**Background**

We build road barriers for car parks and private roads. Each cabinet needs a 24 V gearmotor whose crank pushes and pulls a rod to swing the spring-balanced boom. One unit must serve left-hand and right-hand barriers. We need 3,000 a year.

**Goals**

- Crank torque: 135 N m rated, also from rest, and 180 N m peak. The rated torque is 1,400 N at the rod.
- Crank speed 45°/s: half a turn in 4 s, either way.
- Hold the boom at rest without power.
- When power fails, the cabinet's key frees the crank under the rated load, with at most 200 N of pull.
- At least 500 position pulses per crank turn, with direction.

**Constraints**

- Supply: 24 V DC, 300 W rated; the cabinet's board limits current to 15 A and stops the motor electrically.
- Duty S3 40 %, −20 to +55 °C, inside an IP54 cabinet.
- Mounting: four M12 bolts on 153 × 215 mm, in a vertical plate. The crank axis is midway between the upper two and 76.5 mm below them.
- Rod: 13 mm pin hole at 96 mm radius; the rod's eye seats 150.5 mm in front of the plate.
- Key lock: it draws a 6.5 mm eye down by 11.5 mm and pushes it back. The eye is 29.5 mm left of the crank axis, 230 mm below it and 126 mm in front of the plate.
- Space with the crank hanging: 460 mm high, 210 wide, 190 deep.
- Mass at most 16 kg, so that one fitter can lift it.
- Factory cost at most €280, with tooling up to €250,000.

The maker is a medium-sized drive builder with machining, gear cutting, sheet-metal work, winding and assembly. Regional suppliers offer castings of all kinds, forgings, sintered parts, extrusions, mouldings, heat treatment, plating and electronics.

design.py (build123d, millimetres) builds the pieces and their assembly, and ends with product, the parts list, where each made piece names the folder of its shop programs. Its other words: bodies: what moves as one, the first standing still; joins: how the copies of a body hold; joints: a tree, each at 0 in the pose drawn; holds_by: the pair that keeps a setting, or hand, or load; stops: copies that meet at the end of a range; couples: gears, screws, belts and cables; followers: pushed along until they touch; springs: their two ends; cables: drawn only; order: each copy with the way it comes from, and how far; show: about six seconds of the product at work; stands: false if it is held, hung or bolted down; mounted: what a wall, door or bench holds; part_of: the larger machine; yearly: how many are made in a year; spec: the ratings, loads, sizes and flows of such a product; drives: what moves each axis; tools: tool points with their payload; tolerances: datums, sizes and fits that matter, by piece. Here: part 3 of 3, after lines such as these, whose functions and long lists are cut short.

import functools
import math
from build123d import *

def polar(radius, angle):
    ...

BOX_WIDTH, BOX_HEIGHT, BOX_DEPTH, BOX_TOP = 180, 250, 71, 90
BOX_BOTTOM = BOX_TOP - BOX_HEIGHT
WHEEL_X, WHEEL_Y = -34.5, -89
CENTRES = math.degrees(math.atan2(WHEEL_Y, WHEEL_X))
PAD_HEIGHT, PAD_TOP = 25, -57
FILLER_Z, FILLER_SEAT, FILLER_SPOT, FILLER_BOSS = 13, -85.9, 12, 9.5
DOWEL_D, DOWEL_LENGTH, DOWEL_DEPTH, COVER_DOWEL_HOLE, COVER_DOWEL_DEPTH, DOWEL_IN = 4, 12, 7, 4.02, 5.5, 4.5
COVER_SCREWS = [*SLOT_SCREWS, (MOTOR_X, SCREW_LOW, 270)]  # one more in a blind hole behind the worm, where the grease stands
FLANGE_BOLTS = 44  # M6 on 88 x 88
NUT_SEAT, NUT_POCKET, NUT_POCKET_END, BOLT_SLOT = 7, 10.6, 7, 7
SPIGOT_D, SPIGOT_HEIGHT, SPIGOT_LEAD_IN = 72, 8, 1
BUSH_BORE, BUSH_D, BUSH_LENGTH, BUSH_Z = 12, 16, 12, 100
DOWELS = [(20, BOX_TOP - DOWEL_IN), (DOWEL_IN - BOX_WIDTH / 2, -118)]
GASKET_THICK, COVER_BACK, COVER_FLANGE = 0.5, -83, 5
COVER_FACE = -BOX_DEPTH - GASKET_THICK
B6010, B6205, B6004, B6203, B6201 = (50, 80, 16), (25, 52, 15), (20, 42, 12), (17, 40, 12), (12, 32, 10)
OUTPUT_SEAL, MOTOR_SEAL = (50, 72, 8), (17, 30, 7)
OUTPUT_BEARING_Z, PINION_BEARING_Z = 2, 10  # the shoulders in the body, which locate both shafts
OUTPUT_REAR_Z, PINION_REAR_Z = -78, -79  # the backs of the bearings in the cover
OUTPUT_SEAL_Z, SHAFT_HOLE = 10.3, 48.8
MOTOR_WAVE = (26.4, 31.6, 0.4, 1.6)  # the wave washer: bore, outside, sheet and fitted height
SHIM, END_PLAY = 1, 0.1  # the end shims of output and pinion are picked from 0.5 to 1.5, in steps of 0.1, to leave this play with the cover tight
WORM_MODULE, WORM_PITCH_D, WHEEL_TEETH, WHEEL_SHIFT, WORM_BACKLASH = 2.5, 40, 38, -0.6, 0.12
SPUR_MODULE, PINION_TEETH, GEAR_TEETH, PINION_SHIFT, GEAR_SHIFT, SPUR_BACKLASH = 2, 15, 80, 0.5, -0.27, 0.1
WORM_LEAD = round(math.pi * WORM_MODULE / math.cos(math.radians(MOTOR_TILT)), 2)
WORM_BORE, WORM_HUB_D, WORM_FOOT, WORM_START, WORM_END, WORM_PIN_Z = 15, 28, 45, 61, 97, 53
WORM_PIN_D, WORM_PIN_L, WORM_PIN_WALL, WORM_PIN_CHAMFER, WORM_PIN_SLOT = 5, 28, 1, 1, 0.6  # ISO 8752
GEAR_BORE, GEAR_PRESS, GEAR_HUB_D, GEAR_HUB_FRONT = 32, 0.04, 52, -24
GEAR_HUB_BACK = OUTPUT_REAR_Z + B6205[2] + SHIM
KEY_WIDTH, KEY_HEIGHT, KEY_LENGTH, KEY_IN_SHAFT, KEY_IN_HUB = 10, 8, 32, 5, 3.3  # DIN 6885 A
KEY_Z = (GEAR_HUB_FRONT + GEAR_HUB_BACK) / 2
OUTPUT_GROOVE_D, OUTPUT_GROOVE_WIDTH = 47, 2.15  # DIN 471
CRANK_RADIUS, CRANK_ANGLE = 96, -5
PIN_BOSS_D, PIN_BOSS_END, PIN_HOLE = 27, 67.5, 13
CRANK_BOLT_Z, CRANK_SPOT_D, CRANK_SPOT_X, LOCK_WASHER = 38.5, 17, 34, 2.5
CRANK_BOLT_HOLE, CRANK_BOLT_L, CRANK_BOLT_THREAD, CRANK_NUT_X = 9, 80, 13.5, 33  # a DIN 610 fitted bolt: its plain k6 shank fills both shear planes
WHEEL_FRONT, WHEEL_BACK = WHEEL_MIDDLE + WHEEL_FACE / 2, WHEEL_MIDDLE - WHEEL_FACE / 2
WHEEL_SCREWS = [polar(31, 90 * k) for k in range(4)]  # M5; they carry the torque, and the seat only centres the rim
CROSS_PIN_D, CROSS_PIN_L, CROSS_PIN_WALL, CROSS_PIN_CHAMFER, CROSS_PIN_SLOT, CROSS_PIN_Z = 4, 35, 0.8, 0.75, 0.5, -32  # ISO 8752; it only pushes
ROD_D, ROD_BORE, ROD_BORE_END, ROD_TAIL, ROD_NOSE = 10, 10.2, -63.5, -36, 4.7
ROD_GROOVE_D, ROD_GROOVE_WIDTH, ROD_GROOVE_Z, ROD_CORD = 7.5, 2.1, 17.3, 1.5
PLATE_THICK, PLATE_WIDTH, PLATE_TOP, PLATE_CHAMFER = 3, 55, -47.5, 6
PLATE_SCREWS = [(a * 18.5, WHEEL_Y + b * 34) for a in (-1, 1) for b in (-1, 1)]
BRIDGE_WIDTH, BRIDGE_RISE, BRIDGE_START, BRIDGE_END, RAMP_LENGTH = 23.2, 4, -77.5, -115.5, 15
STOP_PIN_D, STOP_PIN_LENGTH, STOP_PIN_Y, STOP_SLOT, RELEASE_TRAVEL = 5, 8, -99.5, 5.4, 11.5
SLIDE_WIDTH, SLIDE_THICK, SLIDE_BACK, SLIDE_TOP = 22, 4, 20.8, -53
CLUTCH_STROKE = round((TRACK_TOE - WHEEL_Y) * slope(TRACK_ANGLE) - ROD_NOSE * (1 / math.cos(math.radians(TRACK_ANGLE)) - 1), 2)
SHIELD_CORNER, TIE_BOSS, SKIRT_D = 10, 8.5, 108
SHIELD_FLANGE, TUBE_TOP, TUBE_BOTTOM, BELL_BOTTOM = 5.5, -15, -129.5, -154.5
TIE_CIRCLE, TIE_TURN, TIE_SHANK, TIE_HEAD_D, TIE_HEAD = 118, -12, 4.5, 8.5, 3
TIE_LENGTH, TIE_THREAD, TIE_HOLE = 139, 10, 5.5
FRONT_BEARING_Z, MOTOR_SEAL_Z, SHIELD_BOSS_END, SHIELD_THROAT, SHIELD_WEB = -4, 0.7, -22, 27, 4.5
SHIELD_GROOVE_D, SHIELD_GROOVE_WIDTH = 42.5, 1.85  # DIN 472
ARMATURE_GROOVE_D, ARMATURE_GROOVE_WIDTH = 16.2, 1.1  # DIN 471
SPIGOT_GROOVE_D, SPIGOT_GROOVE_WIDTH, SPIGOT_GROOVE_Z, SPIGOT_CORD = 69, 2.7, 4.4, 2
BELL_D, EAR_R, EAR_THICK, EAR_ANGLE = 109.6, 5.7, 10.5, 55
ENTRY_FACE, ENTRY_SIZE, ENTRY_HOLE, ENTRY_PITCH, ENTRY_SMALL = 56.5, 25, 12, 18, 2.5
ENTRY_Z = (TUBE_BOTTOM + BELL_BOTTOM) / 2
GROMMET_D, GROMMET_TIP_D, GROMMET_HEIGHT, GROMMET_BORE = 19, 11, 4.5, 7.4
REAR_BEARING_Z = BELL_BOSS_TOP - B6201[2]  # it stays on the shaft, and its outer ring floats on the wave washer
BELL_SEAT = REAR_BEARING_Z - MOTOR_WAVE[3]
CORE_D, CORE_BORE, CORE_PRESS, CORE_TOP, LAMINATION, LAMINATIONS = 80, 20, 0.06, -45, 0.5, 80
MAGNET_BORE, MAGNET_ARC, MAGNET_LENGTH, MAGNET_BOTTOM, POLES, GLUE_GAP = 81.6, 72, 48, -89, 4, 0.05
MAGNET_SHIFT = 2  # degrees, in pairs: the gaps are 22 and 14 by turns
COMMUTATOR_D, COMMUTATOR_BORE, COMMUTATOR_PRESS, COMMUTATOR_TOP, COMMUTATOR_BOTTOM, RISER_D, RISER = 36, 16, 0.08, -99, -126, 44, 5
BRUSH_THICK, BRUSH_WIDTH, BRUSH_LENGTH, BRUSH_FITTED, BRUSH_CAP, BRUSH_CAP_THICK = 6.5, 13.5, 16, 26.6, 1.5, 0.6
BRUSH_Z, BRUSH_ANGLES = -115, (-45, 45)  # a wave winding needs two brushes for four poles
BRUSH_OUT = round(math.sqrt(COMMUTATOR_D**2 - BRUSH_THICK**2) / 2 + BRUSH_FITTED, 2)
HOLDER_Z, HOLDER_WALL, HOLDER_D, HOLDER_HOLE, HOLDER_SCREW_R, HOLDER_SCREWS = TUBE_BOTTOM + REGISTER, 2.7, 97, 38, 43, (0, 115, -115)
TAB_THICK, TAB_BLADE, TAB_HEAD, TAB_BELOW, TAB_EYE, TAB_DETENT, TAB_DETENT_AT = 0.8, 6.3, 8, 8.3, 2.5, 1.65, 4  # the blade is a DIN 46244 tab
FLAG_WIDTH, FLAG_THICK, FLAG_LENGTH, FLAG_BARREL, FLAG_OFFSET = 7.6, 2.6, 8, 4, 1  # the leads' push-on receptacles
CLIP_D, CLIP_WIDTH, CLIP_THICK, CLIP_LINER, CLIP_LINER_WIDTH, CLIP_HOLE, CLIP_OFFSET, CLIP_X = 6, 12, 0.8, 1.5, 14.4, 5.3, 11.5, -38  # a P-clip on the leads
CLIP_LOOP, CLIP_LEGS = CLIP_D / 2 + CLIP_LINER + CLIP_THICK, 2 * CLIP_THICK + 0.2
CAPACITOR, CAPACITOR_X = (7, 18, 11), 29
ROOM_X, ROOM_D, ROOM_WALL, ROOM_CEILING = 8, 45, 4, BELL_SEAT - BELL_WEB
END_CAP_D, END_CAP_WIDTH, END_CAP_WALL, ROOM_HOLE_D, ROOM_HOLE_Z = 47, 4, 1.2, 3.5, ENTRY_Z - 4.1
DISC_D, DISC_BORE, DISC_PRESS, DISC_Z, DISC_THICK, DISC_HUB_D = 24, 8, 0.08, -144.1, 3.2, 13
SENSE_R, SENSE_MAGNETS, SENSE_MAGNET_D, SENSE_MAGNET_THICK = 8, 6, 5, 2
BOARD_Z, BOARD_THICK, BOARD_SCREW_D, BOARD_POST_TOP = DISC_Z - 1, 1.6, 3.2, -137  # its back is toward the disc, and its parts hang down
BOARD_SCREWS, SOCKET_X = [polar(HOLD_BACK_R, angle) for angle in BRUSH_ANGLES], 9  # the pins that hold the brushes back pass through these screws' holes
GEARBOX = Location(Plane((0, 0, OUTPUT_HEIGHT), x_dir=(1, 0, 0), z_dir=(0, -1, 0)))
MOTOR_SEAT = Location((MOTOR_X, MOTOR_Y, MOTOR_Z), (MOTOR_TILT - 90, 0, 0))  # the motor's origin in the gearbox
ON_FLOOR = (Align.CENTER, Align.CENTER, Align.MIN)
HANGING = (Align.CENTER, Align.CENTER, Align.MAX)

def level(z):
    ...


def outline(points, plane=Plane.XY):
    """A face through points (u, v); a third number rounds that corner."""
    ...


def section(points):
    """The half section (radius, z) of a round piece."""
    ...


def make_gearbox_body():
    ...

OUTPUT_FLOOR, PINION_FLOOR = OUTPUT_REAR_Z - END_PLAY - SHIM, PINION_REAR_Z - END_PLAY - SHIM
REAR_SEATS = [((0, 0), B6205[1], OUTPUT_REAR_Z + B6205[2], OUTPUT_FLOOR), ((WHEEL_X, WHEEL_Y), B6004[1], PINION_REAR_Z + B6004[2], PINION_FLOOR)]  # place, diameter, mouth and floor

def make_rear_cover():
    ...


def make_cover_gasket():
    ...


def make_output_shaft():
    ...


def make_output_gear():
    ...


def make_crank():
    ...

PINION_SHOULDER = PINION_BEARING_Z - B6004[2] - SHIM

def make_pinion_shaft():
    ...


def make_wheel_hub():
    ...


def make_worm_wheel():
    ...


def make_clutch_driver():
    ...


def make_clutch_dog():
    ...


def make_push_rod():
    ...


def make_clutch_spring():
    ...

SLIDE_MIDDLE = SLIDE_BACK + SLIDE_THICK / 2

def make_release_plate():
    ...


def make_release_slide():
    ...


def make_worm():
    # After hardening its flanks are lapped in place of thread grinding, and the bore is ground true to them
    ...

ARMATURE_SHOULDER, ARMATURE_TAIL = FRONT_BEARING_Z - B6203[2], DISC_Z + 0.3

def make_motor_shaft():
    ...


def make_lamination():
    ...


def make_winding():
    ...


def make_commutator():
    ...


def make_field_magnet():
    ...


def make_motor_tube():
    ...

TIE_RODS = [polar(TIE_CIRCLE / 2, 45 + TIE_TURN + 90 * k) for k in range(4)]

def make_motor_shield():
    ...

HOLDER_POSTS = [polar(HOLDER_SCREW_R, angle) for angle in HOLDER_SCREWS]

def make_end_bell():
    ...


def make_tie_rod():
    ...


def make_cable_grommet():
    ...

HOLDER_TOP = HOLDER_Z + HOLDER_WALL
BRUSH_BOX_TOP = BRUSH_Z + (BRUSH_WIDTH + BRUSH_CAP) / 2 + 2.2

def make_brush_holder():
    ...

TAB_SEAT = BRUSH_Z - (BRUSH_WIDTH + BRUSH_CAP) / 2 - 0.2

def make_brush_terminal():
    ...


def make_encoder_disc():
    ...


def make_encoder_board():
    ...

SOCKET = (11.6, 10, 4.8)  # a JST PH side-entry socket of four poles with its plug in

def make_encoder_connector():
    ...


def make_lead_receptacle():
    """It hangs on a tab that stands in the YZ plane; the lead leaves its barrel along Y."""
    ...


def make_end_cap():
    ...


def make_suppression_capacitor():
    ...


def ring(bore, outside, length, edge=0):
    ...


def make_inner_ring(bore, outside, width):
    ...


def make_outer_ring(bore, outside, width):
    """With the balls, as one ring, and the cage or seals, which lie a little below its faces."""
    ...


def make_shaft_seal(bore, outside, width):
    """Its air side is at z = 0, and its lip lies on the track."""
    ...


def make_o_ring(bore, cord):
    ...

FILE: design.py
def make_shaft_circlip(groove, thick, lug, back, hole, wide, gap):
    inner, across = groove / 2, gap / 2 + wide / 2
    down = math.sqrt((inner + lug - hole) ** 2 - across**2)
    with BuildPart() as clip:
        with BuildSketch():
            with Locations((0, 0.2 * back)):
                Circle(inner + 0.8 * back)
            with Locations((-across, -0.6 * inner), (across, -0.6 * inner)):
                Rectangle(wide, inner + lug, align=(Align.CENTER, Align.MAX))
            Circle(inner + lug, mode=Mode.INTERSECT)
            Circle(inner, mode=Mode.SUBTRACT)
            Rectangle(gap, inner + 2 * lug, align=(Align.CENTER, Align.MAX), mode=Mode.SUBTRACT)
            with Locations((-across, -down), (across, -down)):
                Circle(hole / 2, mode=Mode.SUBTRACT)
        extrude(amount=thick)
    return clip.part


def make_bore_circlip(groove, thick, lug, back, hole, gap):
    outer = groove / 2
    reach, across = outer - lug + hole, gap / 2 + hole
    turn = math.asin(across / reach)
    with BuildPart() as clip:
        with BuildSketch():
            Circle(outer + back)
            with Locations((0, -0.2 * back)):
                Circle(outer - 0.8 * back, mode=Mode.SUBTRACT)
            with Locations(Location((0, 0, 0), (0, 0, math.degrees(turn)))), Locations((-gap / 4, -outer)):
                Rectangle(2 * hole + gap / 2, 2 * lug)
            mirror(about=Plane.YZ)
            Circle(outer, mode=Mode.INTERSECT)
            Rectangle(gap, 2 * outer, align=(Align.CENTER, Align.MAX), mode=Mode.SUBTRACT)
            with Locations(*[(side * across, -reach * math.cos(turn)) for side in (-1, 1)]):
                Circle(hole / 2, mode=Mode.SUBTRACT)
        extrude(amount=thick)
    return clip.part


def make_parallel_key():
    with BuildPart() as key:
        with BuildSketch():
            SlotOverall(KEY_LENGTH, KEY_WIDTH)
        extrude(amount=KEY_HEIGHT)
        chamfer(key.faces().filter_by(Axis.Z).edges(), 0.5)
    return key.part


def make_worm_pin_pin():
    with BuildPart() as pin:
        with Locations((0, 0, -WORM_PIN_L / 2)):
            Cylinder(WORM_PIN_D / 2, WORM_PIN_L)
            chamfer(pin.edges().filter_by(GeomType.CIRCLE), WORM_PIN_CHAMFER, 0.5 * WORM_PIN_WALL)
            Cylinder(WORM_PIN_D / 2 - WORM_PIN_WALL, WORM_PIN_L, mode=Mode.SUBTRACT)
        with Locations((0, -WORM_PIN_D / 2, -WORM_PIN_L / 2)):
            Box(WORM_PIN_SLOT, WORM_PIN_D, WORM_PIN_L, mode=Mode.SUBTRACT)
    return pin.part


def make_cross_pin_pin():
    with BuildPart() as pin:
        with Locations((0, 0, -CROSS_PIN_L / 2)):
            Cylinder(CROSS_PIN_D / 2, CROSS_PIN_L)
            chamfer(pin.edges().filter_by(GeomType.CIRCLE), CROSS_PIN_CHAMFER, 0.5 * CROSS_PIN_WALL)
            Cylinder(CROSS_PIN_D / 2 - CROSS_PIN_WALL, CROSS_PIN_L, mode=Mode.SUBTRACT)
        with Locations((0, -CROSS_PIN_D / 2, -CROSS_PIN_L / 2)):
            Box(CROSS_PIN_SLOT, CROSS_PIN_D, CROSS_PIN_L, mode=Mode.SUBTRACT)
    return pin.part


def make_wave_washer(bore, outside, thick, height):
    wave, turns = (height - thick) / 2, [math.radians(10 * k) for k in range(36)]
    rims = [Edge.make_spline([(d / 2 * math.cos(a), d / 2 * math.sin(a), wave + wave * math.cos(3 * a)) for a in turns], periodic=True) for d in (bore, outside)]
    with BuildPart() as washer:
        extrude(Face.make_surface_from_curves(*rims), amount=thick, dir=(0, 0, 1))
    return washer.part


def make_lock_washer(bore=10.2, outside=16):
    with BuildPart() as washer:
        add(ring(bore, outside, LOCK_WASHER))
        with Locations(Location((outside / 2, 0, LOCK_WASHER / 2), (30, 0, 0))):
            Box(outside / 2, 0.5, 4 * LOCK_WASHER, mode=Mode.SUBTRACT)
    return washer.part


def hexagon(flats, height):
    corner = flats / math.sqrt(3)
    edge = 0.8 * (corner - flats / 2)
    with BuildPart() as part:
        with BuildSketch():
            RegularPolygon(corner, 6)
        extrude(amount=height)
        revolve(section([(0, 0), (flats / 2, 0), (corner + 0.01, edge), (corner + 0.01, height - edge), (flats / 2, height), (0, height)]), Axis.Z, mode=Mode.INTERSECT)
    return part.part


def shank(d, length):
    lead = min(0.12 * d, 0.6)
    return section([(0, 0), (d / 2, 0), (d / 2, lead - length), (d / 2 - lead, -length), (0, -length)])


def make_hex_bolt(d, length, flats, head):
    with BuildPart() as bolt:
        add(hexagon(flats, head))
        revolve(shank(d, length), Axis.Z)
    return bolt.part


def make_fitted_bolt():
    plain = CRANK_BOLT_L - CRANK_BOLT_THREAD
    with BuildPart() as bolt:
        add(make_hex_bolt(8, CRANK_BOLT_L, 13, 5.3))
        revolve(shank(CRANK_BOLT_HOLE, plain), Axis.Z)
    return bolt.part


def make_nut(d, flats, height):
    with BuildPart() as nut:
        add(hexagon(flats, height))
        Cylinder(d / 2, height, align=ON_FLOOR, mode=Mode.SUBTRACT)
    return nut.part


def make_lock_nut(d, flats, height, collar):
    with BuildPart() as nut:
        add(make_nut(d, flats, height))
        revolve(section([(d / 2, height), (0.47 * flats, height), (0.4 * flats, height + collar), (d / 2, height + collar)]), Axis.Z)
    return nut.part


def make_clip_band(bend=1.5, end=17.5):
    loop, turn, upper = CLIP_LOOP - CLIP_THICK / 2, bend + CLIP_THICK / 2, CLIP_LEGS - CLIP_THICK / 2
    fall = math.degrees(math.asin((CLIP_LOOP - upper - turn) / (loop + turn)))
    heel = polar(loop + turn, fall)[0]
    with BuildPart() as band:
        with BuildLine(Plane.XZ):
            Line((end, CLIP_THICK / 2), (0, CLIP_THICK / 2))
            CenterArc((0, CLIP_LOOP), loop, -90, -270 - fall)
            CenterArc((heel, upper + turn), turn, 180 - fall, 90 + fall)
            Line((heel, upper), (end, upper))
        with BuildSketch(Plane.YZ.offset(end)):
            Rectangle(CLIP_WIDTH, CLIP_THICK, align=(Align.CENTER, Align.MIN))
        sweep()
        with Locations((CLIP_OFFSET, 0)):
            Hole(CLIP_HOLE / 2)
        fillet(band.edges().filter_by(Axis.Z).group_by(Axis.X)[-1], 0.4 * CLIP_WIDTH)
    return band.part


def make_clip_liner(run=4, arc=275, lip=0.8):
    with BuildPart() as liner:
        with BuildSketch(Plane.YZ) as channel:  # it grips the band's edges
            with Locations((0, -lip)):
                Rectangle(CLIP_LINER_WIDTH, CLIP_THICK + CLIP_LINER + lip, align=(Align.CENTER, Align.MIN))
            with Locations((0, CLIP_THICK / 2)):
                Rectangle(CLIP_WIDTH + 0.1, CLIP_THICK + 0.1, mode=Mode.SUBTRACT)
                Rectangle(CLIP_WIDTH - 4, CLIP_LINER + lip, align=(Align.CENTER, Align.MAX), mode=Mode.SUBTRACT)
        extrude(amount=run)
        revolve(channel.sketch, Axis((0, 0, CLIP_LOOP), (0, 1, 0)), arc)
        split(bisect_by=Plane.XY)
    return liner.part


def make_cap_screw(d, length, across, key):
    with BuildPart() as screw:
        revolve(section([(0, 0), (across / 2, 0), (across / 2, d - 0.6), (across / 2 - 0.5, d), (0, d)]), Axis.Z)
        revolve(shank(d, length), Axis.Z)
        with BuildSketch(level(d)):
            RegularPolygon(key / 2, 6, major_radius=False)
        extrude(amount=-0.55 * d, mode=Mode.SUBTRACT)
    return screw.part


def make_pan_screw(d, length, across, head):
    with BuildPart() as screw:
        revolve(section([(0, 0), (across / 2, 0), (across / 2, head, 0.55 * head), (0, head)]), Axis.Z)
        revolve(shank(d, length), Axis.Z)
        for way in (Plane.XZ, Plane.YZ):  # the cross recess
            extrude(outline([(-0.27 * across, head), (0.27 * across, head), (0.1 * d, 0.3 * head), (-0.1 * d, 0.3 * head)], way), amount=0.1 * d, both=True, mode=Mode.SUBTRACT)
    return screw.part


def make_brush_cap():
    with BuildPart() as cap:
        Box(BRUSH_THICK + BRUSH_CAP, BRUSH_WIDTH + BRUSH_CAP, BRUSH_CAP_THICK, align=ON_FLOOR)
        fillet(cap.edges().filter_by(Axis.Z), 1)
        Cylinder(1.2, BRUSH_FITTED - BRUSH_LENGTH, align=ON_FLOOR)  # its copper braid
    return cap.part

def make_brush_spring(wire=0.6):
    rise = BRUSH_FITTED - BRUSH_LENGTH - BRUSH_CAP_THICK - wire - 0.1
    with BuildPart() as spring:
        with BuildLine():
            coil = Helix(rise / 7, rise, BRUSH_THICK / 2 - 0.3 - wire / 2, center=(0, 0, BRUSH_CAP_THICK + 0.05 + wire / 2))
        with BuildSketch(Plane(origin=coil @ 0, z_dir=coil % 0)):
            Circle(wire / 2)
        sweep(is_frenet=True)
    return spring.part


def make_brush_carbon():
    with BuildPart() as carbon:
        with Locations((0, 0, BRUSH_FITTED)):
            Box(BRUSH_THICK, BRUSH_WIDTH, BRUSH_LENGTH, align=HANGING)
        chamfer(carbon.faces().sort_by(Axis.Z)[0].edges(), 0.5)
        with Locations(Location((0, 0, BRUSH_OUT), (90, 0, 0))):  # bedded in on the commutator
            Cylinder(COMMUTATOR_D / 2, 2 * BRUSH_WIDTH, mode=Mode.SUBTRACT)
    return carbon.part


# ---------------------------------------------------------------- places


def at(x=0, y=0, z=0, turn=0):
    return Location((x, y, z), (0, 0, turn))


def point(place, x=0, y=0, z=0):
    return [round(v, 3) for v in (place * Location((x, y, z))).position]


def way(place, x=0, y=0, z=1):
    return [round(v, 6) for v in (place * Location((x, y, z))).position - place.position]


FLIP, ALONG_X, AGAINST_X = Rot(180, 0, 0), Rot(0, 90, 0), Rot(0, -90, 0)
GEAR_TURN = 90  # the key lies opposite the crank's arm
PINION_TURN = (CENTRES + 180 + (CENTRES - CRANK_ANGLE - GEAR_TURN) * GEAR_TEETH / PINION_TEETH + 180 / PINION_TEETH) % (360 / PINION_TEETH)
OUTPUT = GEARBOX * at(turn=CRANK_ANGLE)
WHEEL_AXIS = GEARBOX * at(WHEEL_X, WHEEL_Y)
PINION = WHEEL_AXIS * at(turn=PINION_TURN)
RELEASE = GEARBOX * at(WHEEL_X)
MOTOR = GEARBOX * MOTOR_SEAT
ROTOR = MOTOR * at(turn=180 - WHEEL_TEETH * PINION_TURN)
BELL = MOTOR * at(turn=TIE_TURN)
CLIP = BELL * at(CLIP_X, 0, ENTRY_Z + CLIP_LOOP, -90) * FLIP
BRUSHES = [BELL * at(turn=angle) * at(BRUSH_OUT, 0, BRUSH_Z) * AGAINST_X * at(turn=90) for angle in BRUSH_ANGLES]
FLAGS = [BELL * at(turn=angle) * at(BRUSH_OUT + TAB_THICK / 2, 0, HOLDER_Z - TAB_BELOW + FLAG_LENGTH) for angle in BRUSH_ANGLES]
BOARD = BELL * at(z=BOARD_Z) * FLIP
FRONT_BOLTS, REAR_BOLTS = [[MOTOR * at(side * FLANGE_BOLTS, row * FLANGE_BOLTS) for side in (-1, 1)] for row in (-1, 1)]
WASHER, FILLER_OUT, STOP_PIN_Z = 1.6, 9.5, SLIDE_BACK + BRIDGE_RISE

if __name__ == "__main__":
    lamination, field_magnet, receptacle, cap_12 = make_lamination(), make_field_magnet(), make_lead_receptacle(), make_cap_screw(5, 12, 8.5, 4)
    inner_6004, outer_6004 = make_inner_ring(*B6004), make_outer_ring(*B6004)
    pan_m3, pan_m4, hex_16 = make_pan_screw(3, 8, 5.6, 2.4), make_pan_screw(4, 10, 8, 3.1), make_hex_bolt(6, 16, 10, 4)
    cap_20, cap_16, nut_m6, washer_m6 = make_cap_screw(6, 20, 10, 5), make_cap_screw(6, 16, 10, 5), make_nut(6, 10, 5.2), ring(6.4, 12, WASHER)
    dowel, tie_rod, terminal, sense_magnet = ring(0, DOWEL_D, DOWEL_LENGTH, 0.5), make_tie_rod(), make_brush_terminal(), ring(0, SENSE_MAGNET_D, SENSE_MAGNET_THICK, 0.15)
    brush_cap, brush_spring, brush_carbon = make_brush_cap(), make_brush_spring(), make_brush_carbon()
    pinion_bearings = [PINION_BEARING_Z - B6004[2], PINION_REAR_Z]
    assembly = Compound(children=[
        GEARBOX * make_gearbox_body(),  # Gearbox body-1
        GEARBOX * make_rear_cover(),  # Rear cover-1
        GEARBOX * at(z=COVER_FACE) * make_cover_gasket(),  # Cover gasket-1
        *[GEARBOX * at(x, y, COVER_FACE - COVER_FLANGE - WASHER) * washer_m6 for x, y, _ in COVER_SCREWS],  # Cover washer
        *[GEARBOX * at(x, y, COVER_FACE - COVER_FLANGE - WASHER, 90) * FLIP * hex_16 for x, y, _ in COVER_SCREWS],  # Cover screw
        *[GEARBOX * at(x, y, DOWEL_DEPTH - DOWEL_LENGTH - BOX_DEPTH) * dowel for x, y in DOWELS],  # Cover dowel
        GEARBOX * at(FILLER_SEAT - FILLER_OUT, WHEEL_Y, FILLER_Z) * AGAINST_X * at(turn=15) * make_hex_bolt(6, 20, 10, 4),  # Filler screw-1
        GEARBOX * at(FILLER_SEAT, WHEEL_Y, FILLER_Z) * AGAINST_X * at(turn=-15) * nut_m6,  # Filler lock nut-1
        OUTPUT * make_output_shaft(),  # Output shaft-1
        OUTPUT * at(turn=GEAR_TURN) * make_output_gear(),  # Output gear-1
        OUTPUT * at(0, GEAR_BORE / 2 - KEY_IN_SHAFT, KEY_Z) * at(turn=GEAR_TURN) * ALONG_X * make_parallel_key(),  # Gear key-1
        OUTPUT * at(z=OUTPUT_BEARING_Z - B6010[2] - 2) * make_shaft_circlip(OUTPUT_GROOVE_D, 2, 6.9, 5.1, 2.5, 5, 6.3),  # Output circlip-1
        OUTPUT * at(z=GEAR_HUB_BACK - SHIM) * ring(25.06, 35, SHIM),  # Output shim-1
        GEARBOX * at(z=OUTPUT_BEARING_Z - B6010[2]) * make_inner_ring(*B6010),  # Output front bearing inner-1
        GEARBOX * at(z=OUTPUT_BEARING_Z - B6010[2]) * make_outer_ring(*B6010),  # Output front bearing outer-1
        GEARBOX * at(z=OUTPUT_REAR_Z) * make_inner_ring(*B6205),  # Output rear bearing inner-1
        GEARBOX * at(z=OUTPUT_REAR_Z) * make_outer_ring(*B6205),  # Output rear bearing outer-1
        GEARBOX * at(z=OUTPUT_FLOOR) * ring(42.06, 51.8, SHIM),  # Output end shim-1
        GEARBOX * at(z=OUTPUT_SEAL_Z) * FLIP * make_shaft_seal(*OUTPUT_SEAL),  # Output seal-1
        OUTPUT * make_crank(),  # Crank-1
        OUTPUT * at(-CRANK_SPOT_X - LOCK_WASHER, 0, CRANK_BOLT_Z) * AGAINST_X * at(turn=38) * make_fitted_bolt(),  # Crank bolt-1
        OUTPUT * at(-CRANK_SPOT_X, 0, CRANK_BOLT_Z) * AGAINST_X * make_lock_washer(),  # Crank lock washer-1
        OUTPUT * at(CRANK_NUT_X, 0, CRANK_BOLT_Z) * ALONG_X * make_lock_nut(8, 13, 6.8, 2.4),  # Crank nut-1
        PINION * make_pinion_shaft(),  # Pinion shaft-1
        PINION * at(z=PINION_SHOULDER) * ring(20.06, 28, SHIM),  # Pinion shim-1
        WHEEL_AXIS * at(z=PINION_FLOOR) * ring(30.06, 41.8, SHIM),  # Pinion end shim-1
        *[WHEEL_AXIS * at(z=z) * inner_6004 for z in pinion_bearings],  # Pinion bearing inner
        *[WHEEL_AXIS * at(z=z) * outer_6004 for z in pinion_bearings],  # Pinion bearing outer
        PINION * make_wheel_hub(),  # Wheel hub-1
        PINION * make_worm_wheel(),  # Worm wheel-1
        *[PINION * at(x, y, WHEEL_FRONT) * cap_12 for x, y in WHEEL_SCREWS],  # Wheel screw, thread lock
        PINION * make_clutch_driver(),  # Clutch driver-1
        PINION * make_clutch_dog(),  # Clutch dog-1
        PINION * at(CROSS_PIN_L / 2, 0, CROSS_PIN_Z) * ALONG_X * make_cross_pin_pin(),  # Clutch cross pin-1
        PINION * make_push_rod(),  # Push rod-1
        PINION * at(z=ROD_GROOVE_Z) * make_o_ring(ROD_GROOVE_D, ROD_CORD),  # Push rod O-ring-1
        PINION * at(z=ROD_BORE_END) * make_clutch_spring(),  # Clutch spring-1
        RELEASE * make_release_slide(),  # Release slide-1
        RELEASE * at(0, STOP_PIN_Y, STOP_PIN_Z) * ring(0, STOP_PIN_D, STOP_PIN_LENGTH, 0.5),  # Slide stop pin-1
        RELEASE * make_release_plate(),  # Release plate-1
        *[RELEASE * at(x, y, PAD_HEIGHT + PLATE_THICK, 45) * pan_m4 for x, y in PLATE_SCREWS],  # Plate screw, thread lock
        MOTOR * at(z=BUSH_Z) * ring(BUSH_BORE, BUSH_D, BUSH_LENGTH, 0.4),  # Worm tip bush-1
        ROTOR * make_worm(),  # Worm-1
        ROTOR * at(WORM_PIN_L / 2, 0, WORM_PIN_Z) * ALONG_X * make_worm_pin_pin(),  # Worm pin-1
        ROTOR * make_motor_shaft(),  # Motor shaft-1
        *[MOTOR * at(z=CORE_TOP - (k + 1) * LAMINATION) * lamination for k in range(LAMINATIONS)],  # Lamination
        MOTOR * make_winding(),  # Armature winding-1
        MOTOR * make_commutator(),  # Commutator-1
        MOTOR * at(z=DISC_Z) * make_encoder_disc(),  # Encoder disc-1
        *[MOTOR * at(*polar(SENSE_R, 360 / SENSE_MAGNETS * k), DISC_Z) * sense_magnet for k in range(SENSE_MAGNETS)],  # Encoder magnet
        MOTOR * at(z=ARMATURE_SHOULDER) * make_inner_ring(*B6203),  # Motor front bearing inner-1
        MOTOR * at(z=ARMATURE_SHOULDER) * make_outer_ring(*B6203),  # Motor front bearing outer-1
        MOTOR * at(z=REAR_BEARING_Z) * make_inner_ring(*B6201),  # Motor rear bearing inner-1
        MOTOR * at(z=REAR_BEARING_Z) * make_outer_ring(*B6201),  # Motor rear bearing outer-1
        MOTOR * at(z=FRONT_BEARING_Z) * make_shaft_circlip(ARMATURE_GROOVE_D, 1, 3.8, 2.3, 1.7, 3.4, 3.3),  # Armature circlip-1
        MOTOR * at(z=ARMATURE_SHOULDER - 1.75) * make_bore_circlip(SHIELD_GROOVE_D, 1.75, 5.8, 3.9, 2.5, 7),  # Shield circlip-1
        MOTOR * at(z=BELL_SEAT) * make_wave_washer(*MOTOR_WAVE),  # Wave washer-1
        MOTOR * at(z=MOTOR_SEAL_Z) * make_shaft_seal(*MOTOR_SEAL),  # Motor seal-1
        MOTOR * make_motor_shield(),  # Motor shield-1
        MOTOR * at(z=SPIGOT_GROOVE_Z) * make_o_ring(SPIGOT_GROOVE_D, SPIGOT_CORD),  # Spigot O-ring-1
        MOTOR * make_motor_tube(),  # Motor tube-1
        *[BELL * at(z=MAGNET_BOTTOM, turn=BRUSH_ANGLES[0] - MAGNET_ARC / 2 + 360 / POLES * k - MAGNET_SHIFT * (-1) ** k) * field_magnet for k in range(POLES)],  # Field magnet
        BELL * make_end_bell(),  # End bell-1
        *[MOTOR * at(x, y, TUBE_BOTTOM - EAR_THICK) * FLIP * tie_rod for x, y in TIE_RODS],  # Tie rod
        BELL * at(-ENTRY_FACE, 0, ENTRY_Z) * AGAINST_X * make_cable_grommet(),  # Cable grommet-1
        CLIP * make_clip_band(),  # Cable clip band-1
        CLIP * make_clip_liner(),  # Cable clip liner-1
        CLIP * at(CLIP_OFFSET) * FLIP * ring(5.3, 10, 1),  # Clip washer-1
        CLIP * at(CLIP_OFFSET, 0, -1) * FLIP * make_pan_screw(5, 10, 9.5, 3.7),  # Clip screw-1
        BELL * make_brush_holder(),  # Brush holder-1
        *[place * brush_cap for place in BRUSHES],  # Brush cap
        *[place * brush_spring for place in BRUSHES],  # Brush spring
        *[place * brush_carbon for place in BRUSHES],  # Brush carbon
        *[BELL * at(turn=angle) * at(BRUSH_OUT, 0, TAB_SEAT) * ALONG_X * at(turn=90) * terminal for angle in BRUSH_ANGLES],  # Brush terminal
        *[place * receptacle for place in FLAGS],  # Lead receptacle
        BELL * at(CAPACITOR_X, 0, HOLDER_TOP) * make_suppression_capacitor(),  # Suppression capacitor-1
        *[BELL * at(x, y, HOLDER_TOP) * pan_m3 for x, y in HOLDER_POSTS],  # Holder screw
        BOARD * make_encoder_board(),  # Encoder board-1
        BOARD * at(SOCKET_X, 0, BOARD_THICK) * make_encoder_connector(),  # Encoder connector-1
        *[BOARD * at(x, y, BOARD_THICK) * pan_m3 for x, y in BOARD_SCREWS],  # Board screw
        BELL * at(ROOM_X, 0, BELL_BOTTOM) * make_end_cap(),  # Encoder end cap-1
        *[place * at(z=-SHIELD_FLANGE - WASHER) * washer_m6 for place in FRONT_BOLTS + REAR_BOLTS],  # Flange washer
        *[place * at(z=-SHIELD_FLANGE - WASHER) * FLIP * cap_20 for place in FRONT_BOLTS],  # Front flange screw
        *[place * at(z=-SHIELD_FLANGE - WASHER) * FLIP * cap_16 for place in REAR_BOLTS],  # Rear flange screw
        *[place * at(z=NUT_SEAT, turn=30) * nut_m6 for place in FRONT_BOLTS],  # Flange nut
    ])


def copies(name, count):
    return [f"{name}-{k + 1}" for k in range(count)]


def put(names, source=None, travel=None, **more):
    step = {"put": [names] if isinstance(names, str) else names, **more}
    return {**step, "from": source, "travel": travel} if source else step


def made(folder, material, finish, **more):
    return {"folder": folder, "material": material, "finish": finish, **more}


def bought(name, material, finish, grams, **more):
    return {"bought": name, "material": material, "finish": finish, "grams": grams, **more}


def thread(male, d, pitch, start, end):
    return {"male": male, "d": d, "pitch": pitch, "from": start, "to": end}


def lead(d, colour, *stations):
    """A cable in the end bell, through stations (x, y, z) with their directions."""
    return {"d": d, "finish": colour, "through": [["frame", point(BELL, *place), way(BELL, *heading)] for place, heading in stations]}


def way_out(y, z):
    """The last stations of a lead: through the clip and the grommet."""
    return [((x, y, ENTRY_Z + z), (-1, 0, 0)) for x in (CLIP_X + CLIP_LINER_WIDTH / 2, -ENTRY_FACE - GROMMET_HEIGHT + 1)]


def motor_lead(side, colour):
    barrel = (*polar(BRUSH_OUT + TAB_THICK / 2 - FLAG_OFFSET, side * BRUSH_ANGLES[1]), HOLDER_Z - TAB_BELOW - FLAG_BARREL / 2)
    return lead(
        3.4, colour, (barrel, (-1, side, 0)), ((12, side * 38.5, -139), (-1, 0, -0.15)), ((-9.5, side * 32, -142), (-1, -side * 0.65, 0)),
        ((-20.5, side * 13, -142), (0, -side, 0)), *way_out(side * 1.7, 0.5),
    )


def bearing(name, kind, sizes, grams):
    """The two rings of a deep-groove ball bearing; the outer has the balls."""
    return {f"{name} {part}": bought(f"ball bearing {kind}, {' x '.join(map(str, sizes))}", "bearing steel 100Cr6", STEEL, mass) for part, mass in zip(("inner", "outer"), grams)}


def seat(place, d, position=0.05):
    return {"at": place, "d": d, "size": "H7", "position": position}


def casting_tolerances(face, depth, dowel, *features):
    """From the joint face and the dowels, which set the cover's bearings in line with the body's."""
    pins = [[x, y, face + depth] for x, y in DOWELS]
    return {"general": "ISO 2768-mK", "datums": [[0, BOX_TOP - 1.5, face], *pins], "features": [*[seat(pin, dowel, 0.03) for pin in pins], *features]}


FRONT, BACK, RIGHT, LEFT = way(GEARBOX), way(GEARBOX, z=-1), way(OUTPUT, 1, 0, 0), way(OUTPUT, -1, 0, 0)
UP, DOWN = way(MOTOR), way(MOTOR, z=-1)
CAST, ZINC, STEEL = "#9a9aa6 aluminium", "zinc steel", "steel"
# The motor gives 0.138 N m an ampere: 1.4 N m at its rated 10.7 A, and 2.0 at the 15 A limit. Through 202.7 to 1 that is 135 and 195 N m running,
# at 48 % efficiency, and 145 N m from rest, at 36 %. The rating is for intermittent duty, S3 40 %.
RATED_TORQUE, PEAK_TORQUE = 135, 180  # N m

product = {
    "name": "24 V barrier gate gearmotor with crank",
    "yearly": 3000,
    "part_of": "road barrier",
    "stands": False,
    "mounted": ["Rear cover-1", "Gearbox body-1"],
    "pieces": {
        "Gearbox body": made("gearbox_body", "aluminium A380", CAST, threads=[thread(False, 6, 1, [FILLER_SEAT, WHEEL_Y, FILLER_Z], [FILLER_SEAT + FILLER_BOSS, WHEEL_Y, FILLER_Z])]),
        "Rear cover": made("rear_cover", "aluminium A380", CAST),
        "Cover gasket": made("cover_gasket", "card", "dark grey"),  # oil-proof gasket paper
        "Output shaft": made("output_shaft", "steel C45", STEEL),
        "Output gear": made("output_gear", "case-hardening steel 16MnCr5", STEEL),
        "Crank": made("crank", "steel C45", ZINC),
        "Pinion shaft": made("pinion_shaft", "case-hardening steel 16MnCr5", STEEL),
        "Wheel hub": made("wheel_hub", "ductile iron", "cast iron"),
        "Worm wheel": made("worm_wheel", "phosphor bronze", "bronze"),
        "Clutch driver": made("clutch_driver", "alloy steel 42CrMo4", STEEL),
        "Clutch dog": made("clutch_dog", "case-hardening steel 16MnCr5", STEEL),
        "Push rod": made("push_rod", "stainless steel 420", "stainless steel"),
        "Clutch spring": made("clutch_spring", "spring steel", STEEL),
        "Release slide": made("release_slide", "structural steel S355", ZINC),
        "Release plate": made("release_plate", "steel DC01", ZINC),
        "Worm": made("worm", "case-hardening steel 16MnCr5", STEEL),
        "Motor shaft": made("motor_shaft", "steel C45", STEEL),
        "Lamination": made("lamination", "electrical steel M400-50A", STEEL),
        "Motor tube": made("motor_tube", "mild steel S235", "#8c8c99 paint"),
        "Motor shield": made("motor_shield", "aluminium A380", CAST, threads=[thread(False, 5, 0.8, [x, y, 0], [x, y, -TIE_BOSS]) for x, y in TIE_RODS]),
        "End bell": made("end_bell", "aluminium A380", CAST),
        "Tie rod": made("tie_rod", "cold-heading steel C10C", ZINC, threads=[thread(True, 5, 0.8, [0, 0, TIE_THREAD - TIE_LENGTH], [0, 0, -TIE_LENGTH])]),
        "Cable grommet": made("cable_grommet", "rubber EPDM", "#9a9aa6 rubber"),
        "Brush holder": made("brush_holder", "PBT-GF30 V0", "black plastic"),
        "Brush terminal": made("brush_terminal", "brass C260", "tin"),
        "Encoder disc": made("encoder_disc", "PA6-GF30", "black plastic"),
        "Encoder board": made("encoder_board", "FR4", "green"),
        "Cover screw": {"bought": "ISO4017 M6x16"},
        "Cover washer": {"bought": "ISO7089 M6"},
        "Cover dowel": {"bought": "ISO2338 4x12"},
        "Filler screw": {"bought": "ISO4017 M6x20"},
        "Filler lock nut": {"bought": "ISO4032 M6"},
        "Gear key": bought("parallel key DIN6885 A 10 x 8 x 32, steel C45", "steel C45", "bright steel", 18.75),
        "Output circlip": bought("shaft circlip DIN 471 50 x 2, groove 47 x 2.15", "spring steel", "blackened spring steel", 9.8),
        "Output shim": bought("shim ring 25 x 35 x 1, steel, DIN 988", "steel strip, cold rolled", STEEL, 3.7),
        **bearing("Output front bearing", "6010-2RS C3", B6010, (95, 165)),  # both stand above the grease, so they are sealed and greased for life
        **bearing("Output rear bearing", "6205-2RS C3", B6205, (45, 85)),
        "Output end shim": bought("shim ring 42 x 52 x 1, steel, DIN 988", "steel strip, cold rolled", STEEL, 5.8),
        "Output seal": bought("rotary shaft seal 50 x 72 x 8, type A, nbr", "rubber", "black rubber", 37.1),
        "Crank bolt": bought("fitted bolt DIN 610 M8 x 80, shank 9 k6, class 8.8", "bolt steel 23MnB4", ZINC, 44, threads=[thread(True, 8, 1.25, [0, 0, CRANK_BOLT_THREAD - CRANK_BOLT_L], [0, 0, -CRANK_BOLT_L])]),
        "Crank lock washer": bought("spring lock washer DIN 7980, 10.2 x 16 x 2.5", ZINC, ZINC, 2.3),
        "Crank nut": {"bought": "ISO7040 M8"},
        "Pinion shim": bought("shim ring 20 x 28 x 1, steel, DIN 988", "steel strip, cold rolled", STEEL, 2.4),
        "Pinion end shim": bought("shim ring 30 x 42 x 1, steel, DIN 988", "steel strip, cold rolled", STEEL, 5.3),
        **bearing("Pinion bearing", "6004 C3", B6004, (24, 45)),
        "Wheel screw, thread lock": {"bought": "ISO4762 M5x12"},
        "Clutch cross pin": bought("slotted spring pin ISO 8752 4 x 35, heavy duty, 11.24 kN", "spring steel", "oiled spring steel", 2.1),
        "Push rod O-ring": {"bought": "ORING 7.5x1.5", "material": "rubber NBR"},
        "Slide stop pin": bought("grooved pin ISO 8744 5 x 8, for a drilled hole", "steel", STEEL, 1.2),
        "Plate screw, thread lock": {"bought": "ISO7045 M4x10"},
        "Worm tip bush": bought("sintered bronze bush 12 x 16 x 12", "sintered bronze SINT-A50, oil-soaked", "bronze", 7),
        "Worm pin": bought("slotted spring pin ISO 8752 5 x 28, heavy duty, 17.54 kN", "spring steel", "oiled spring steel", 2.567),
        "Armature winding": bought("enamelled copper wire 1.25 mm, class H, wave winding of a 24 V 300 W motor, 21 coils of 12 turns, with slot liners and varnish", "copper", "copper", 550),
        "Commutator": bought("commutator 21 bars, 36 x 16 x 27", "copper on a phenolic core", "copper", 120),
        "Encoder magnet": bought("disc magnet 5 x 2, NdFeB N35SH, to 150 C", "neodymium iron boron", "nickel", 0.3),  # north and south up by turns
        **bearing("Motor front bearing", "6203-2RS C3", B6203, (22, 43)),
        **bearing("Motor rear bearing", "6201-2RS C3", B6201, (12, 25)),
        "Armature circlip": bought("shaft circlip DIN 471 17 x 1, groove 16.2 x 1.1", "spring steel", "blackened spring steel", 0.8),
        "Shield circlip": bought("bore circlip DIN 472 40 x 1.75, groove 42.5 x 1.85", "spring steel", "blackened spring steel", 5),
        "Wave washer": bought("wave spring washer for bearing 6201, 31.6 x 26.4 x 0.4, 50 N", "spring steel", "bright steel", 0.7, flexible=True),
        "Motor seal": bought("rotary shaft seal 17 x 30 x 7, type A, nbr", "rubber", "black rubber", 7.4),
        "Spigot O-ring": {"bought": "ORING 69x2", "material": "rubber NBR"},
        "Field magnet": bought("ferrite arc magnet Y30H-1, 104 x 82 x 48, 72 degrees", "hard ferrite", "dark grey", 151),  # a high-coercivity grade, for braking by short circuit in the cold
        "Brush cap": bought("motor brush 6.5 x 13.5 x 16, copper-graphite, 24 V 15 A, with spring and cap", "brass", "brass", 0.8),
        "Brush spring": bought("motor brush 6.5 x 13.5 x 16, copper-graphite, 24 V 15 A, with spring and cap", "spring steel", STEEL, 0.35, flexible=True),
        "Brush carbon": bought("motor brush 6.5 x 13.5 x 16, copper-graphite, 24 V 15 A, with spring and cap", "copper graphite", "black", 4.5),
        "Lead receptacle": bought("flag receptacle 6.3 x 0.8, DIN 46346, crimped on 2.5 mm2, 20 A", "brass", "tin", 1),
        "Suppression capacitor": bought("film capacitor 470 nF 100 V, 18 x 7 x 11", "PBT", "yellow plastic", 2),
        "Cable clip band": bought("P-clip 6 mm, band 12 wide, rubber-lined steel, M5", ZINC, ZINC, 4.4),
        "Cable clip liner": bought("P-clip 6 mm, band 12 wide, rubber-lined steel, M5", "rubber", "black rubber", 0.7, flexible=True),
        "Clip washer": {"bought": "ISO7089 M5"},
        "Clip screw": {"bought": "ISO7045 M5x10"},
        "Holder screw": {"bought": "ISO7045 M3x8"},
        "Encoder connector": bought("JST PH socket S4B-PH-K with its keyed plug, 4 poles, 2 A", "PA66", "white plastic", 0.6),
        "Board screw": {"bought": "ISO7045 M3x8"},
        "Encoder end cap": bought("bore end cap 47 x 4, steel covered with nbr", "rubber", "black rubber", 11),
        "Flange washer": {"bought": "ISO7089 M6"},
        "Front flange screw": {"bought": "ISO4762 M6x20", "finish": ZINC},
        "Rear flange screw": {"bought": "ISO4762 M6x16", "finish": ZINC},
        "Flange nut": {"bought": "ISO4032 M6"},
    },
    "tolerances": {
        "Gearbox body": casting_tolerances(
            -BOX_DEPTH, 3, DOWEL_D,
            seat([0, 0, OUTPUT_BEARING_Z - 5], B6010[1]), {"at": [0, B6010[1] / 2 - 1.5, OUTPUT_BEARING_Z], "place": 0.05},
            seat([WHEEL_X, WHEEL_Y, PINION_BEARING_Z - 5], B6004[1]), {"at": [WHEEL_X, WHEEL_Y + B6004[1] / 2 - 1.5, PINION_BEARING_Z], "place": 0.05},
            seat(point(MOTOR_SEAT, z=SPIGOT_HEIGHT / 2), SPIGOT_D), seat(point(MOTOR_SEAT, z=BUSH_Z + BUSH_LENGTH / 2), BUSH_D),  # they set the worm's centre distance
            {"at": [WHEEL_X + PLATE_SCREWS[0][0], WHEEL_Y - 20, PAD_HEIGHT], "place": 0.2},  # the release plate's seat
        ),
        "Rear cover": casting_tolerances(
            COVER_FACE, -3, COVER_DOWEL_HOLE,
            *[feature for (x, y), d, _, floor in REAR_SEATS for feature in (seat([x, y, floor + 5], d), {"at": [x, y + d / 2 - 2, floor], "place": 0.05})],
        ),
        "Push rod": {"general": "ISO 2768-fH"},
        "Clutch dog": {"general": "ISO 2768-fH"},
        "Wheel hub": {"general": "ISO 2768-fH"},
        "together": [["Crank", "Output shaft"]],
    },
    "bodies": {
        "frame": ["Gearbox body-1"],
        "output": [
            "Output shaft-1", "Output gear-1", "Gear key-1", "Output circlip-1", "Output shim-1", "Output front bearing inner-1", "Output rear bearing inner-1",
            "Crank-1", "Crank bolt-1", "Crank lock washer-1", "Crank nut-1",
        ],
        "pinion": ["Pinion shaft-1", "Clutch driver-1", "Pinion shim-1", *copies("Pinion bearing inner", 2), "Clutch spring-1"],
        "dog": ["Clutch dog-1", "Clutch cross pin-1", "Push rod-1", "Push rod O-ring-1"],
        "wheel": ["Wheel hub-1", "Worm wheel-1", *copies("Wheel screw, thread lock", len(WHEEL_SCREWS))],
        "slide": ["Release slide-1", "Slide stop pin-1"],
        "rotor": [
            "Motor shaft-1", "Worm-1", "Worm pin-1", *copies("Lamination", LAMINATIONS), "Armature winding-1", "Commutator-1", "Encoder disc-1",
            *copies("Encoder magnet", SENSE_MAGNETS), "Motor front bearing inner-1", "Motor rear bearing inner-1", "Armature circlip-1",
        ],
    },
    "joins": [
        *[[name, "Gearbox body-1", "press"] for name in ("Output seal-1", "Worm tip bush-1", *copies("Cover dowel", 2))],
        *[[name, "Output shaft-1", "press"] for name in ("Output gear-1", "Output front bearing inner-1", "Output rear bearing inner-1")],
        *[[name, "Pinion shaft-1", "press"] for name in copies("Pinion bearing inner", 2)],
        ["Clutch driver-1", "Pinion shaft-1", "glue"],
        ["Output circlip-1", "Output shaft-1", "snap"],
        *[["Clutch cross pin-1", name, "press"] for name in ("Clutch dog-1", "Push rod-1")],
        ["Slide stop pin-1", "Release slide-1", "press"],
        *[[name, "Motor shaft-1", "press"] for name in (*copies("Lamination", LAMINATIONS), "Commutator-1", "Encoder disc-1", "Motor front bearing inner-1", "Motor rear bearing inner-1", "Worm pin-1")],
        ["Worm pin-1", "Worm-1", "press"],
        ["Armature circlip-1", "Motor shaft-1", "snap"],
        ["Armature winding-1", "Commutator-1", "solder"],  # the coils' ends are fused in the risers
        *[[name, "Encoder disc-1", "glue"] for name in copies("Encoder magnet", SENSE_MAGNETS)],
        ["Motor seal-1", "Motor shield-1", "press"],
        ["Shield circlip-1", "Motor shield-1", "snap"],
        *[[name, "Motor tube-1", "glue"] for name in copies("Field magnet", POLES)],
        *[[f"Brush cap-{k}", f"Brush terminal-{k}", "solder"] for k in (1, 2)],
        *[[f"Lead receptacle-{k}", f"Brush terminal-{k}", "snap"] for k in (1, 2)],
        ["Suppression capacitor-1", "Brush holder-1", "glue"],
        ["Encoder connector-1", "Encoder board-1", "solder"],
        ["Cable grommet-1", "End bell-1", "snap"],
        ["Encoder end cap-1", "End bell-1", "press"],
    ],
    "joints": [
        # half a turn a stroke, to the left or the right by the hand of the barrier
        {"name": "crank", "type": "hinge", "on": "frame", "moves": "output", "at": point(GEARBOX), "axis": FRONT, "range": [-180, 180]},
        {"name": "pinion", "type": "hinge", "on": "frame", "moves": "pinion", "at": point(WHEEL_AXIS), "axis": FRONT},
        {"name": "worm wheel", "type": "hinge", "on": "frame", "moves": "wheel", "at": point(WHEEL_AXIS, z=WHEEL_FRONT), "axis": FRONT},
        {"name": "rotor", "type": "hinge", "on": "frame", "moves": "rotor", "at": point(MOTOR), "axis": UP},
        {"name": "clutch", "type": "slide", "on": "pinion", "moves": "dog", "at": point(WHEEL_AXIS, z=CROSS_PIN_Z), "axis": BACK, "range": [0, CLUTCH_STROKE]},
        {"name": "release", "type": "slide", "on": "frame", "moves": "slide", "at": point(WHEEL_AXIS, z=SLIDE_MIDDLE), "axis": [0, 0, -1], "range": [0, RELEASE_TRAVEL],
         "holds_by": ["Push rod-1", "Release slide-1"]},  # the rod keeps the slide up; down, the cabinet's key lock keeps it
    ],
    "stops": [{"joint": "release", "at": end, "between": ["Slide stop pin-1", "Release plate-1"]} for end in (0, RELEASE_TRAVEL)],
    "couples": [
        {"follows": "pinion", "drive": "crank", "ratio": -GEAR_TEETH / PINION_TEETH, "between": ["Pinion shaft-1", "Output gear-1"]},
        {"follows": "worm wheel", "drive": "pinion", "ratio": 1, "between": ["Wheel hub-1", "Clutch dog-1"]},  # only while the slide is up
        {"follows": "rotor", "drive": "worm wheel", "ratio": -WHEEL_TEETH, "between": ["Worm-1", "Worm wheel-1"]},
    ],
    "followers": [{"joint": "clutch", "between": ["Push rod-1", "Release slide-1"], "toward": -1}],
    "springs": [{"copy": "Clutch spring-1", "from": ["pinion", point(WHEEL_AXIS, z=ROD_BORE_END)], "to": ["dog", point(WHEEL_AXIS, z=ROD_TAIL)]}],
    "drives": [{"joint": "crank", "by": ["Motor tube-1", "Armature winding-1"], "rated": RATED_TORQUE, "peak": PEAK_TORQUE, "speed": 45, "brake": False}],
    "tools": [{"on": "Crank-1", "at": point(OUTPUT, 0, -CRANK_RADIUS, PIN_BOSS_END), "payload_kg": 140}],  # no mass hangs here: it is the pull of the boom's rod at the rated torque
    # Supply: the cabinet's control board, which carries the fuses, the stop button and the limit switches, and is left out.
    # Motor rail: 24 V DC from its reversing bridge, 10.7 A rated and 15 A at most, by a red and a black lead of 2.5 mm2 pushed on the two brush terminals.
    # The capacitor lies across those terminals. There is no brake: the board stops the motor by shorting it, and at rest the worm locks itself.
    # Encoder rail: 5 V, 15 mA at most, from the same board, by a lead of 4 x 0.14 mm2 (5 V, A, B, 0 V) to the encoder board's keyed socket.
    "cables": [
        motor_lead(1, "red plastic"),
        motor_lead(-1, "black plastic"),
        lead(
            2.6, "grey plastic", ((SOCKET_X - 4, 0, BOARD_Z - BOARD_THICK - SOCKET[2] / 2), (-1, 0, 0)), ((-4, 0, BOARD_Z - BOARD_THICK - 2), (-1, 0, 0.15)),
            *[((ROOM_X - ROOM_D / 2 - along, 0, ROOM_HOLE_Z), (-1, 0, 0)) for along in (0.5, 5.5)], *way_out(0, -2),
        ),
        *[
            lead(0.8, "tin", ((CAPACITOR_X, side * 7.5, HOLDER_TOP + CAPACITOR[2]), (0, 0, 1)), ((33, side * 18, -103), (0.2, side, 0.1)), ((*polar(BRUSH_OUT + TAB_THICK / 2, side * BRUSH_ANGLES[1]), BRUSH_BOX_TOP + 1), (0, side * 0.3, -1)))
            for side in (-1, 1)
        ],
    ],
    # Every screw but the crank's bolt goes in with medium thread lock, and the filler screw with sealant
    "order": [
        {"group": "disc", "steps": [put("Encoder disc-1"), put(copies("Encoder magnet", SENSE_MAGNETS), DOWN, 10)]},

        {"group": "armature", "steps": [
            put("Motor shaft-1"),
            *[put(name, DOWN, 110) for name in copies("Lamination", LAMINATIONS)],
            put("Commutator-1", DOWN, 60),
            put("Armature winding-1", in_place="wound"),  # then varnished; the commutator is skimmed true to the journals within 0.01, and the armature balanced to G 6.3
            put(["Motor rear bearing inner-1", "Motor rear bearing outer-1"], DOWN, 25),
            put("@disc", DOWN, 15),
        ]},
        {"group": "board", "steps": [put("Encoder board-1"), put("Encoder connector-1", DOWN, 10)]},
        {"group": "stator", "steps": [put("Motor tube-1"), put(copies("Field magnet", POLES), UP, 80)]},
        {"group": "shield", "steps": [
            put("Motor shield-1"),
            put(["Motor front bearing inner-1", "Motor front bearing outer-1"], DOWN, 25),
            put("Shield circlip-1", DOWN, 12),
            put("Spigot O-ring-1", UP, 10),
        ]},
        {"group": "holder", "steps": [  # it is built and wired on the bench, and changed as one when the brushes are worn
            put("Brush holder-1"),
            put("Suppression capacitor-1", UP, 10),
            *[put([f"Brush {part}-{k + 1}" for part in ("cap", "spring", "carbon")], way(place, z=-1), 35) for k, place in enumerate(BRUSHES)],
            put(copies("Brush terminal", 2), UP, 35),
            put(copies("Lead receptacle", 2), DOWN, 12),
        ]},
        {"group": "bell", "steps": [
            put("End bell-1"),
            put("Cable grommet-1", way(BELL, -1, 0, 0), 15),
            put("Wave washer-1", UP, 30),
            put(["Cable clip band-1", "Cable clip liner-1"], UP, 30),
            put("Clip washer-1", UP, 15),
            put("Clip screw-1", UP, 25),
            put("@holder", UP, 20),  # the leads are drawn through clip and grommet, and the clip is tightened through the holder's window
            put(copies("Holder screw", 3), UP, 15),
        ]},
        {"group": "motor", "steps": [
            put("@armature"),
            put("@shield", UP, 140),
            put("Armature circlip-1", UP, 120),
            put("Motor seal-1", UP, 115),
            put("Worm-1", UP, 70),
            put("Worm pin-1", way(ROTOR, 1, 0, 0), 30),
            put("@stator", DOWN, 140),
            put("@bell", DOWN, 70),  # two 2 mm pins, pushed up through the board's screw holes, hold the brushes back, and are drawn out from below when the bell is home
            put(copies("Tie rod", 4), DOWN, 140),
            put("@board", DOWN, 20),
            put(copies("Board screw", 2), DOWN, 20),
            put("Encoder end cap-1", DOWN, 10),  # after the lead is plugged in, and its hole sealed with silicone
        ]},
        {"group": "worm wheel", "steps": [put("Worm wheel-1"), put("Wheel hub-1", BACK, 25), put(copies("Wheel screw, thread lock", len(WHEEL_SCREWS)), FRONT, 20)]},
        {"group": "rod", "steps": [put("Push rod-1"), put("Push rod O-ring-1", FRONT, 10)]},
        {"group": "pinion", "steps": [
            put("Pinion shaft-1"),
            put(["Pinion bearing inner-2", "Pinion bearing outer-2"], BACK, 20),  # pressed by its inner ring, with the bare shaft's nose on the anvil
            put("Clutch spring-1", FRONT, 80),
            put("@rod", FRONT, 55),
            put("Clutch dog-1", FRONT, 65),
            put("Clutch cross pin-1", way(PINION, 1, 0, 0), 45),
            put("Clutch driver-1", FRONT, 55),
            put("@worm wheel", FRONT, 60),
            put("Pinion shim-1", FRONT, 30),
            put(["Pinion bearing inner-1", "Pinion bearing outer-1"], FRONT, 30),  # the anvil bears on the shaft's tail, inside the rear bearing
        ]},
        {"group": "output", "steps": [
            put("Output shaft-1"),
            put("Output circlip-1", FRONT, 80),
            put(["Output front bearing inner-1", "Output front bearing outer-1"], FRONT, 75),
            put("Gear key-1", way(OUTPUT, 0, 1, 0), 12),
            put("Output gear-1", BACK, 60),
            put("Output shim-1", BACK, 20),
            put(["Output rear bearing inner-1", "Output rear bearing outer-1"], BACK, 20),
        ]},
        # the gear runs between the pinion's dog and its rear bearing: the two shafts are meshed from the side in a nest, and a double gripper lowers them together by their rear bearings
        {"group": "gear train", "steps": [put("@output"), put("@pinion", way(GEARBOX, *polar(1, CENTRES), 0), 50)]},
        # all teeth, the dogs, the push rod, the bush and the seals' lips are greased as they go in
        put("Gearbox body-1"),
        put("Worm tip bush-1", DOWN, 120),
        put("Output seal-1", BACK, 85),
        put(copies("Cover dowel", 2), BACK, 12),
        put("@gear train", BACK, 135),
        put("@motor", path=[way(MOTOR, z=-4 * WORM_LEAD), way(MOTOR, z=-90)], lead=WORM_LEAD, at=point(MOTOR)),  # the worm screws into the wheel's throat
        put(copies("Flange nut", 2), way(MOTOR, 0, -1, 0), 20),
        *[
            put(names, path=[way(MOTOR, z=-25), way(MOTOR, 0, row * 40, 0)])
            for row, screws, washers in ((-1, "Front flange screw", slice(0, 2)), (1, "Rear flange screw", slice(2, 4)))
            for names in (copies("Flange washer", 4)[washers], copies(screws, 2))
        ],
        put("Cover gasket-1", BACK, 15),
        {"group": "cover", "steps": [put("Rear cover-1"), put(["Output end shim-1", "Pinion end shim-1"], FRONT, 25)]},  # each shim is picked after gauging its bearing from the gasket
        put("@cover", BACK, 25),
        *[put(copies(name, len(COVER_SCREWS)), BACK, 20) for name in ("Cover washer", "Cover screw")],
        {"group": "release", "steps": [put("Release slide-1"), put("Slide stop pin-1", BACK, 10), put("Release plate-1", FRONT, 35)]},
        # track, groove and the plate's back are coated with waterproof grease; slide and plate go in behind the switch's seat, and swing down into the groove
        put("@release", turn={"at": point(RELEASE, 0, BOX_BOTTOM, PAD_HEIGHT + PLATE_THICK), "axis": [1, 0, 0], "angle": 16}, path=[[-8, 0, 0], way(GEARBOX, z=50)]),
        put(copies("Plate screw, thread lock", 4), FRONT, 15),
        put("Crank-1", FRONT, 40),  # its cross hole was reamed together with the shaft's, and the two are kept as a pair
        put("Crank lock washer-1", LEFT, 10),
        put("Crank bolt-1", LEFT, 85),
        put("Crank nut-1", RIGHT, 15),
        {"group": "filler", "steps": [put("Filler screw-1"), put("Filler lock nut-1", [1, 0, 0], 20)]},
        put("@filler", [-1, 0, 0], 15),  # after 0.7 kg of fluid grease, up to this hole: the worm and half of the pinion run in it. It is left out
    ],
    "show": [
        {"move": {"crank": 180}, "seconds": 4},
        {"move": {"crank": 0}, "seconds": 4},
        {"move": {"release": RELEASE_TRAVEL}, "seconds": 0.7},
        {"move": {"release": 0}, "seconds": 0.7},
    ],
    "spec": {
        "size": [181, 169, 413], "grams": 13341, "volts": 24, "watts": 300, "celsius": [-20, 55], "ambient": 55, "rpm": 1520,
        "loads": [{"joint": "crank", "newton_metres": PEAK_TORQUE}],
    },
}
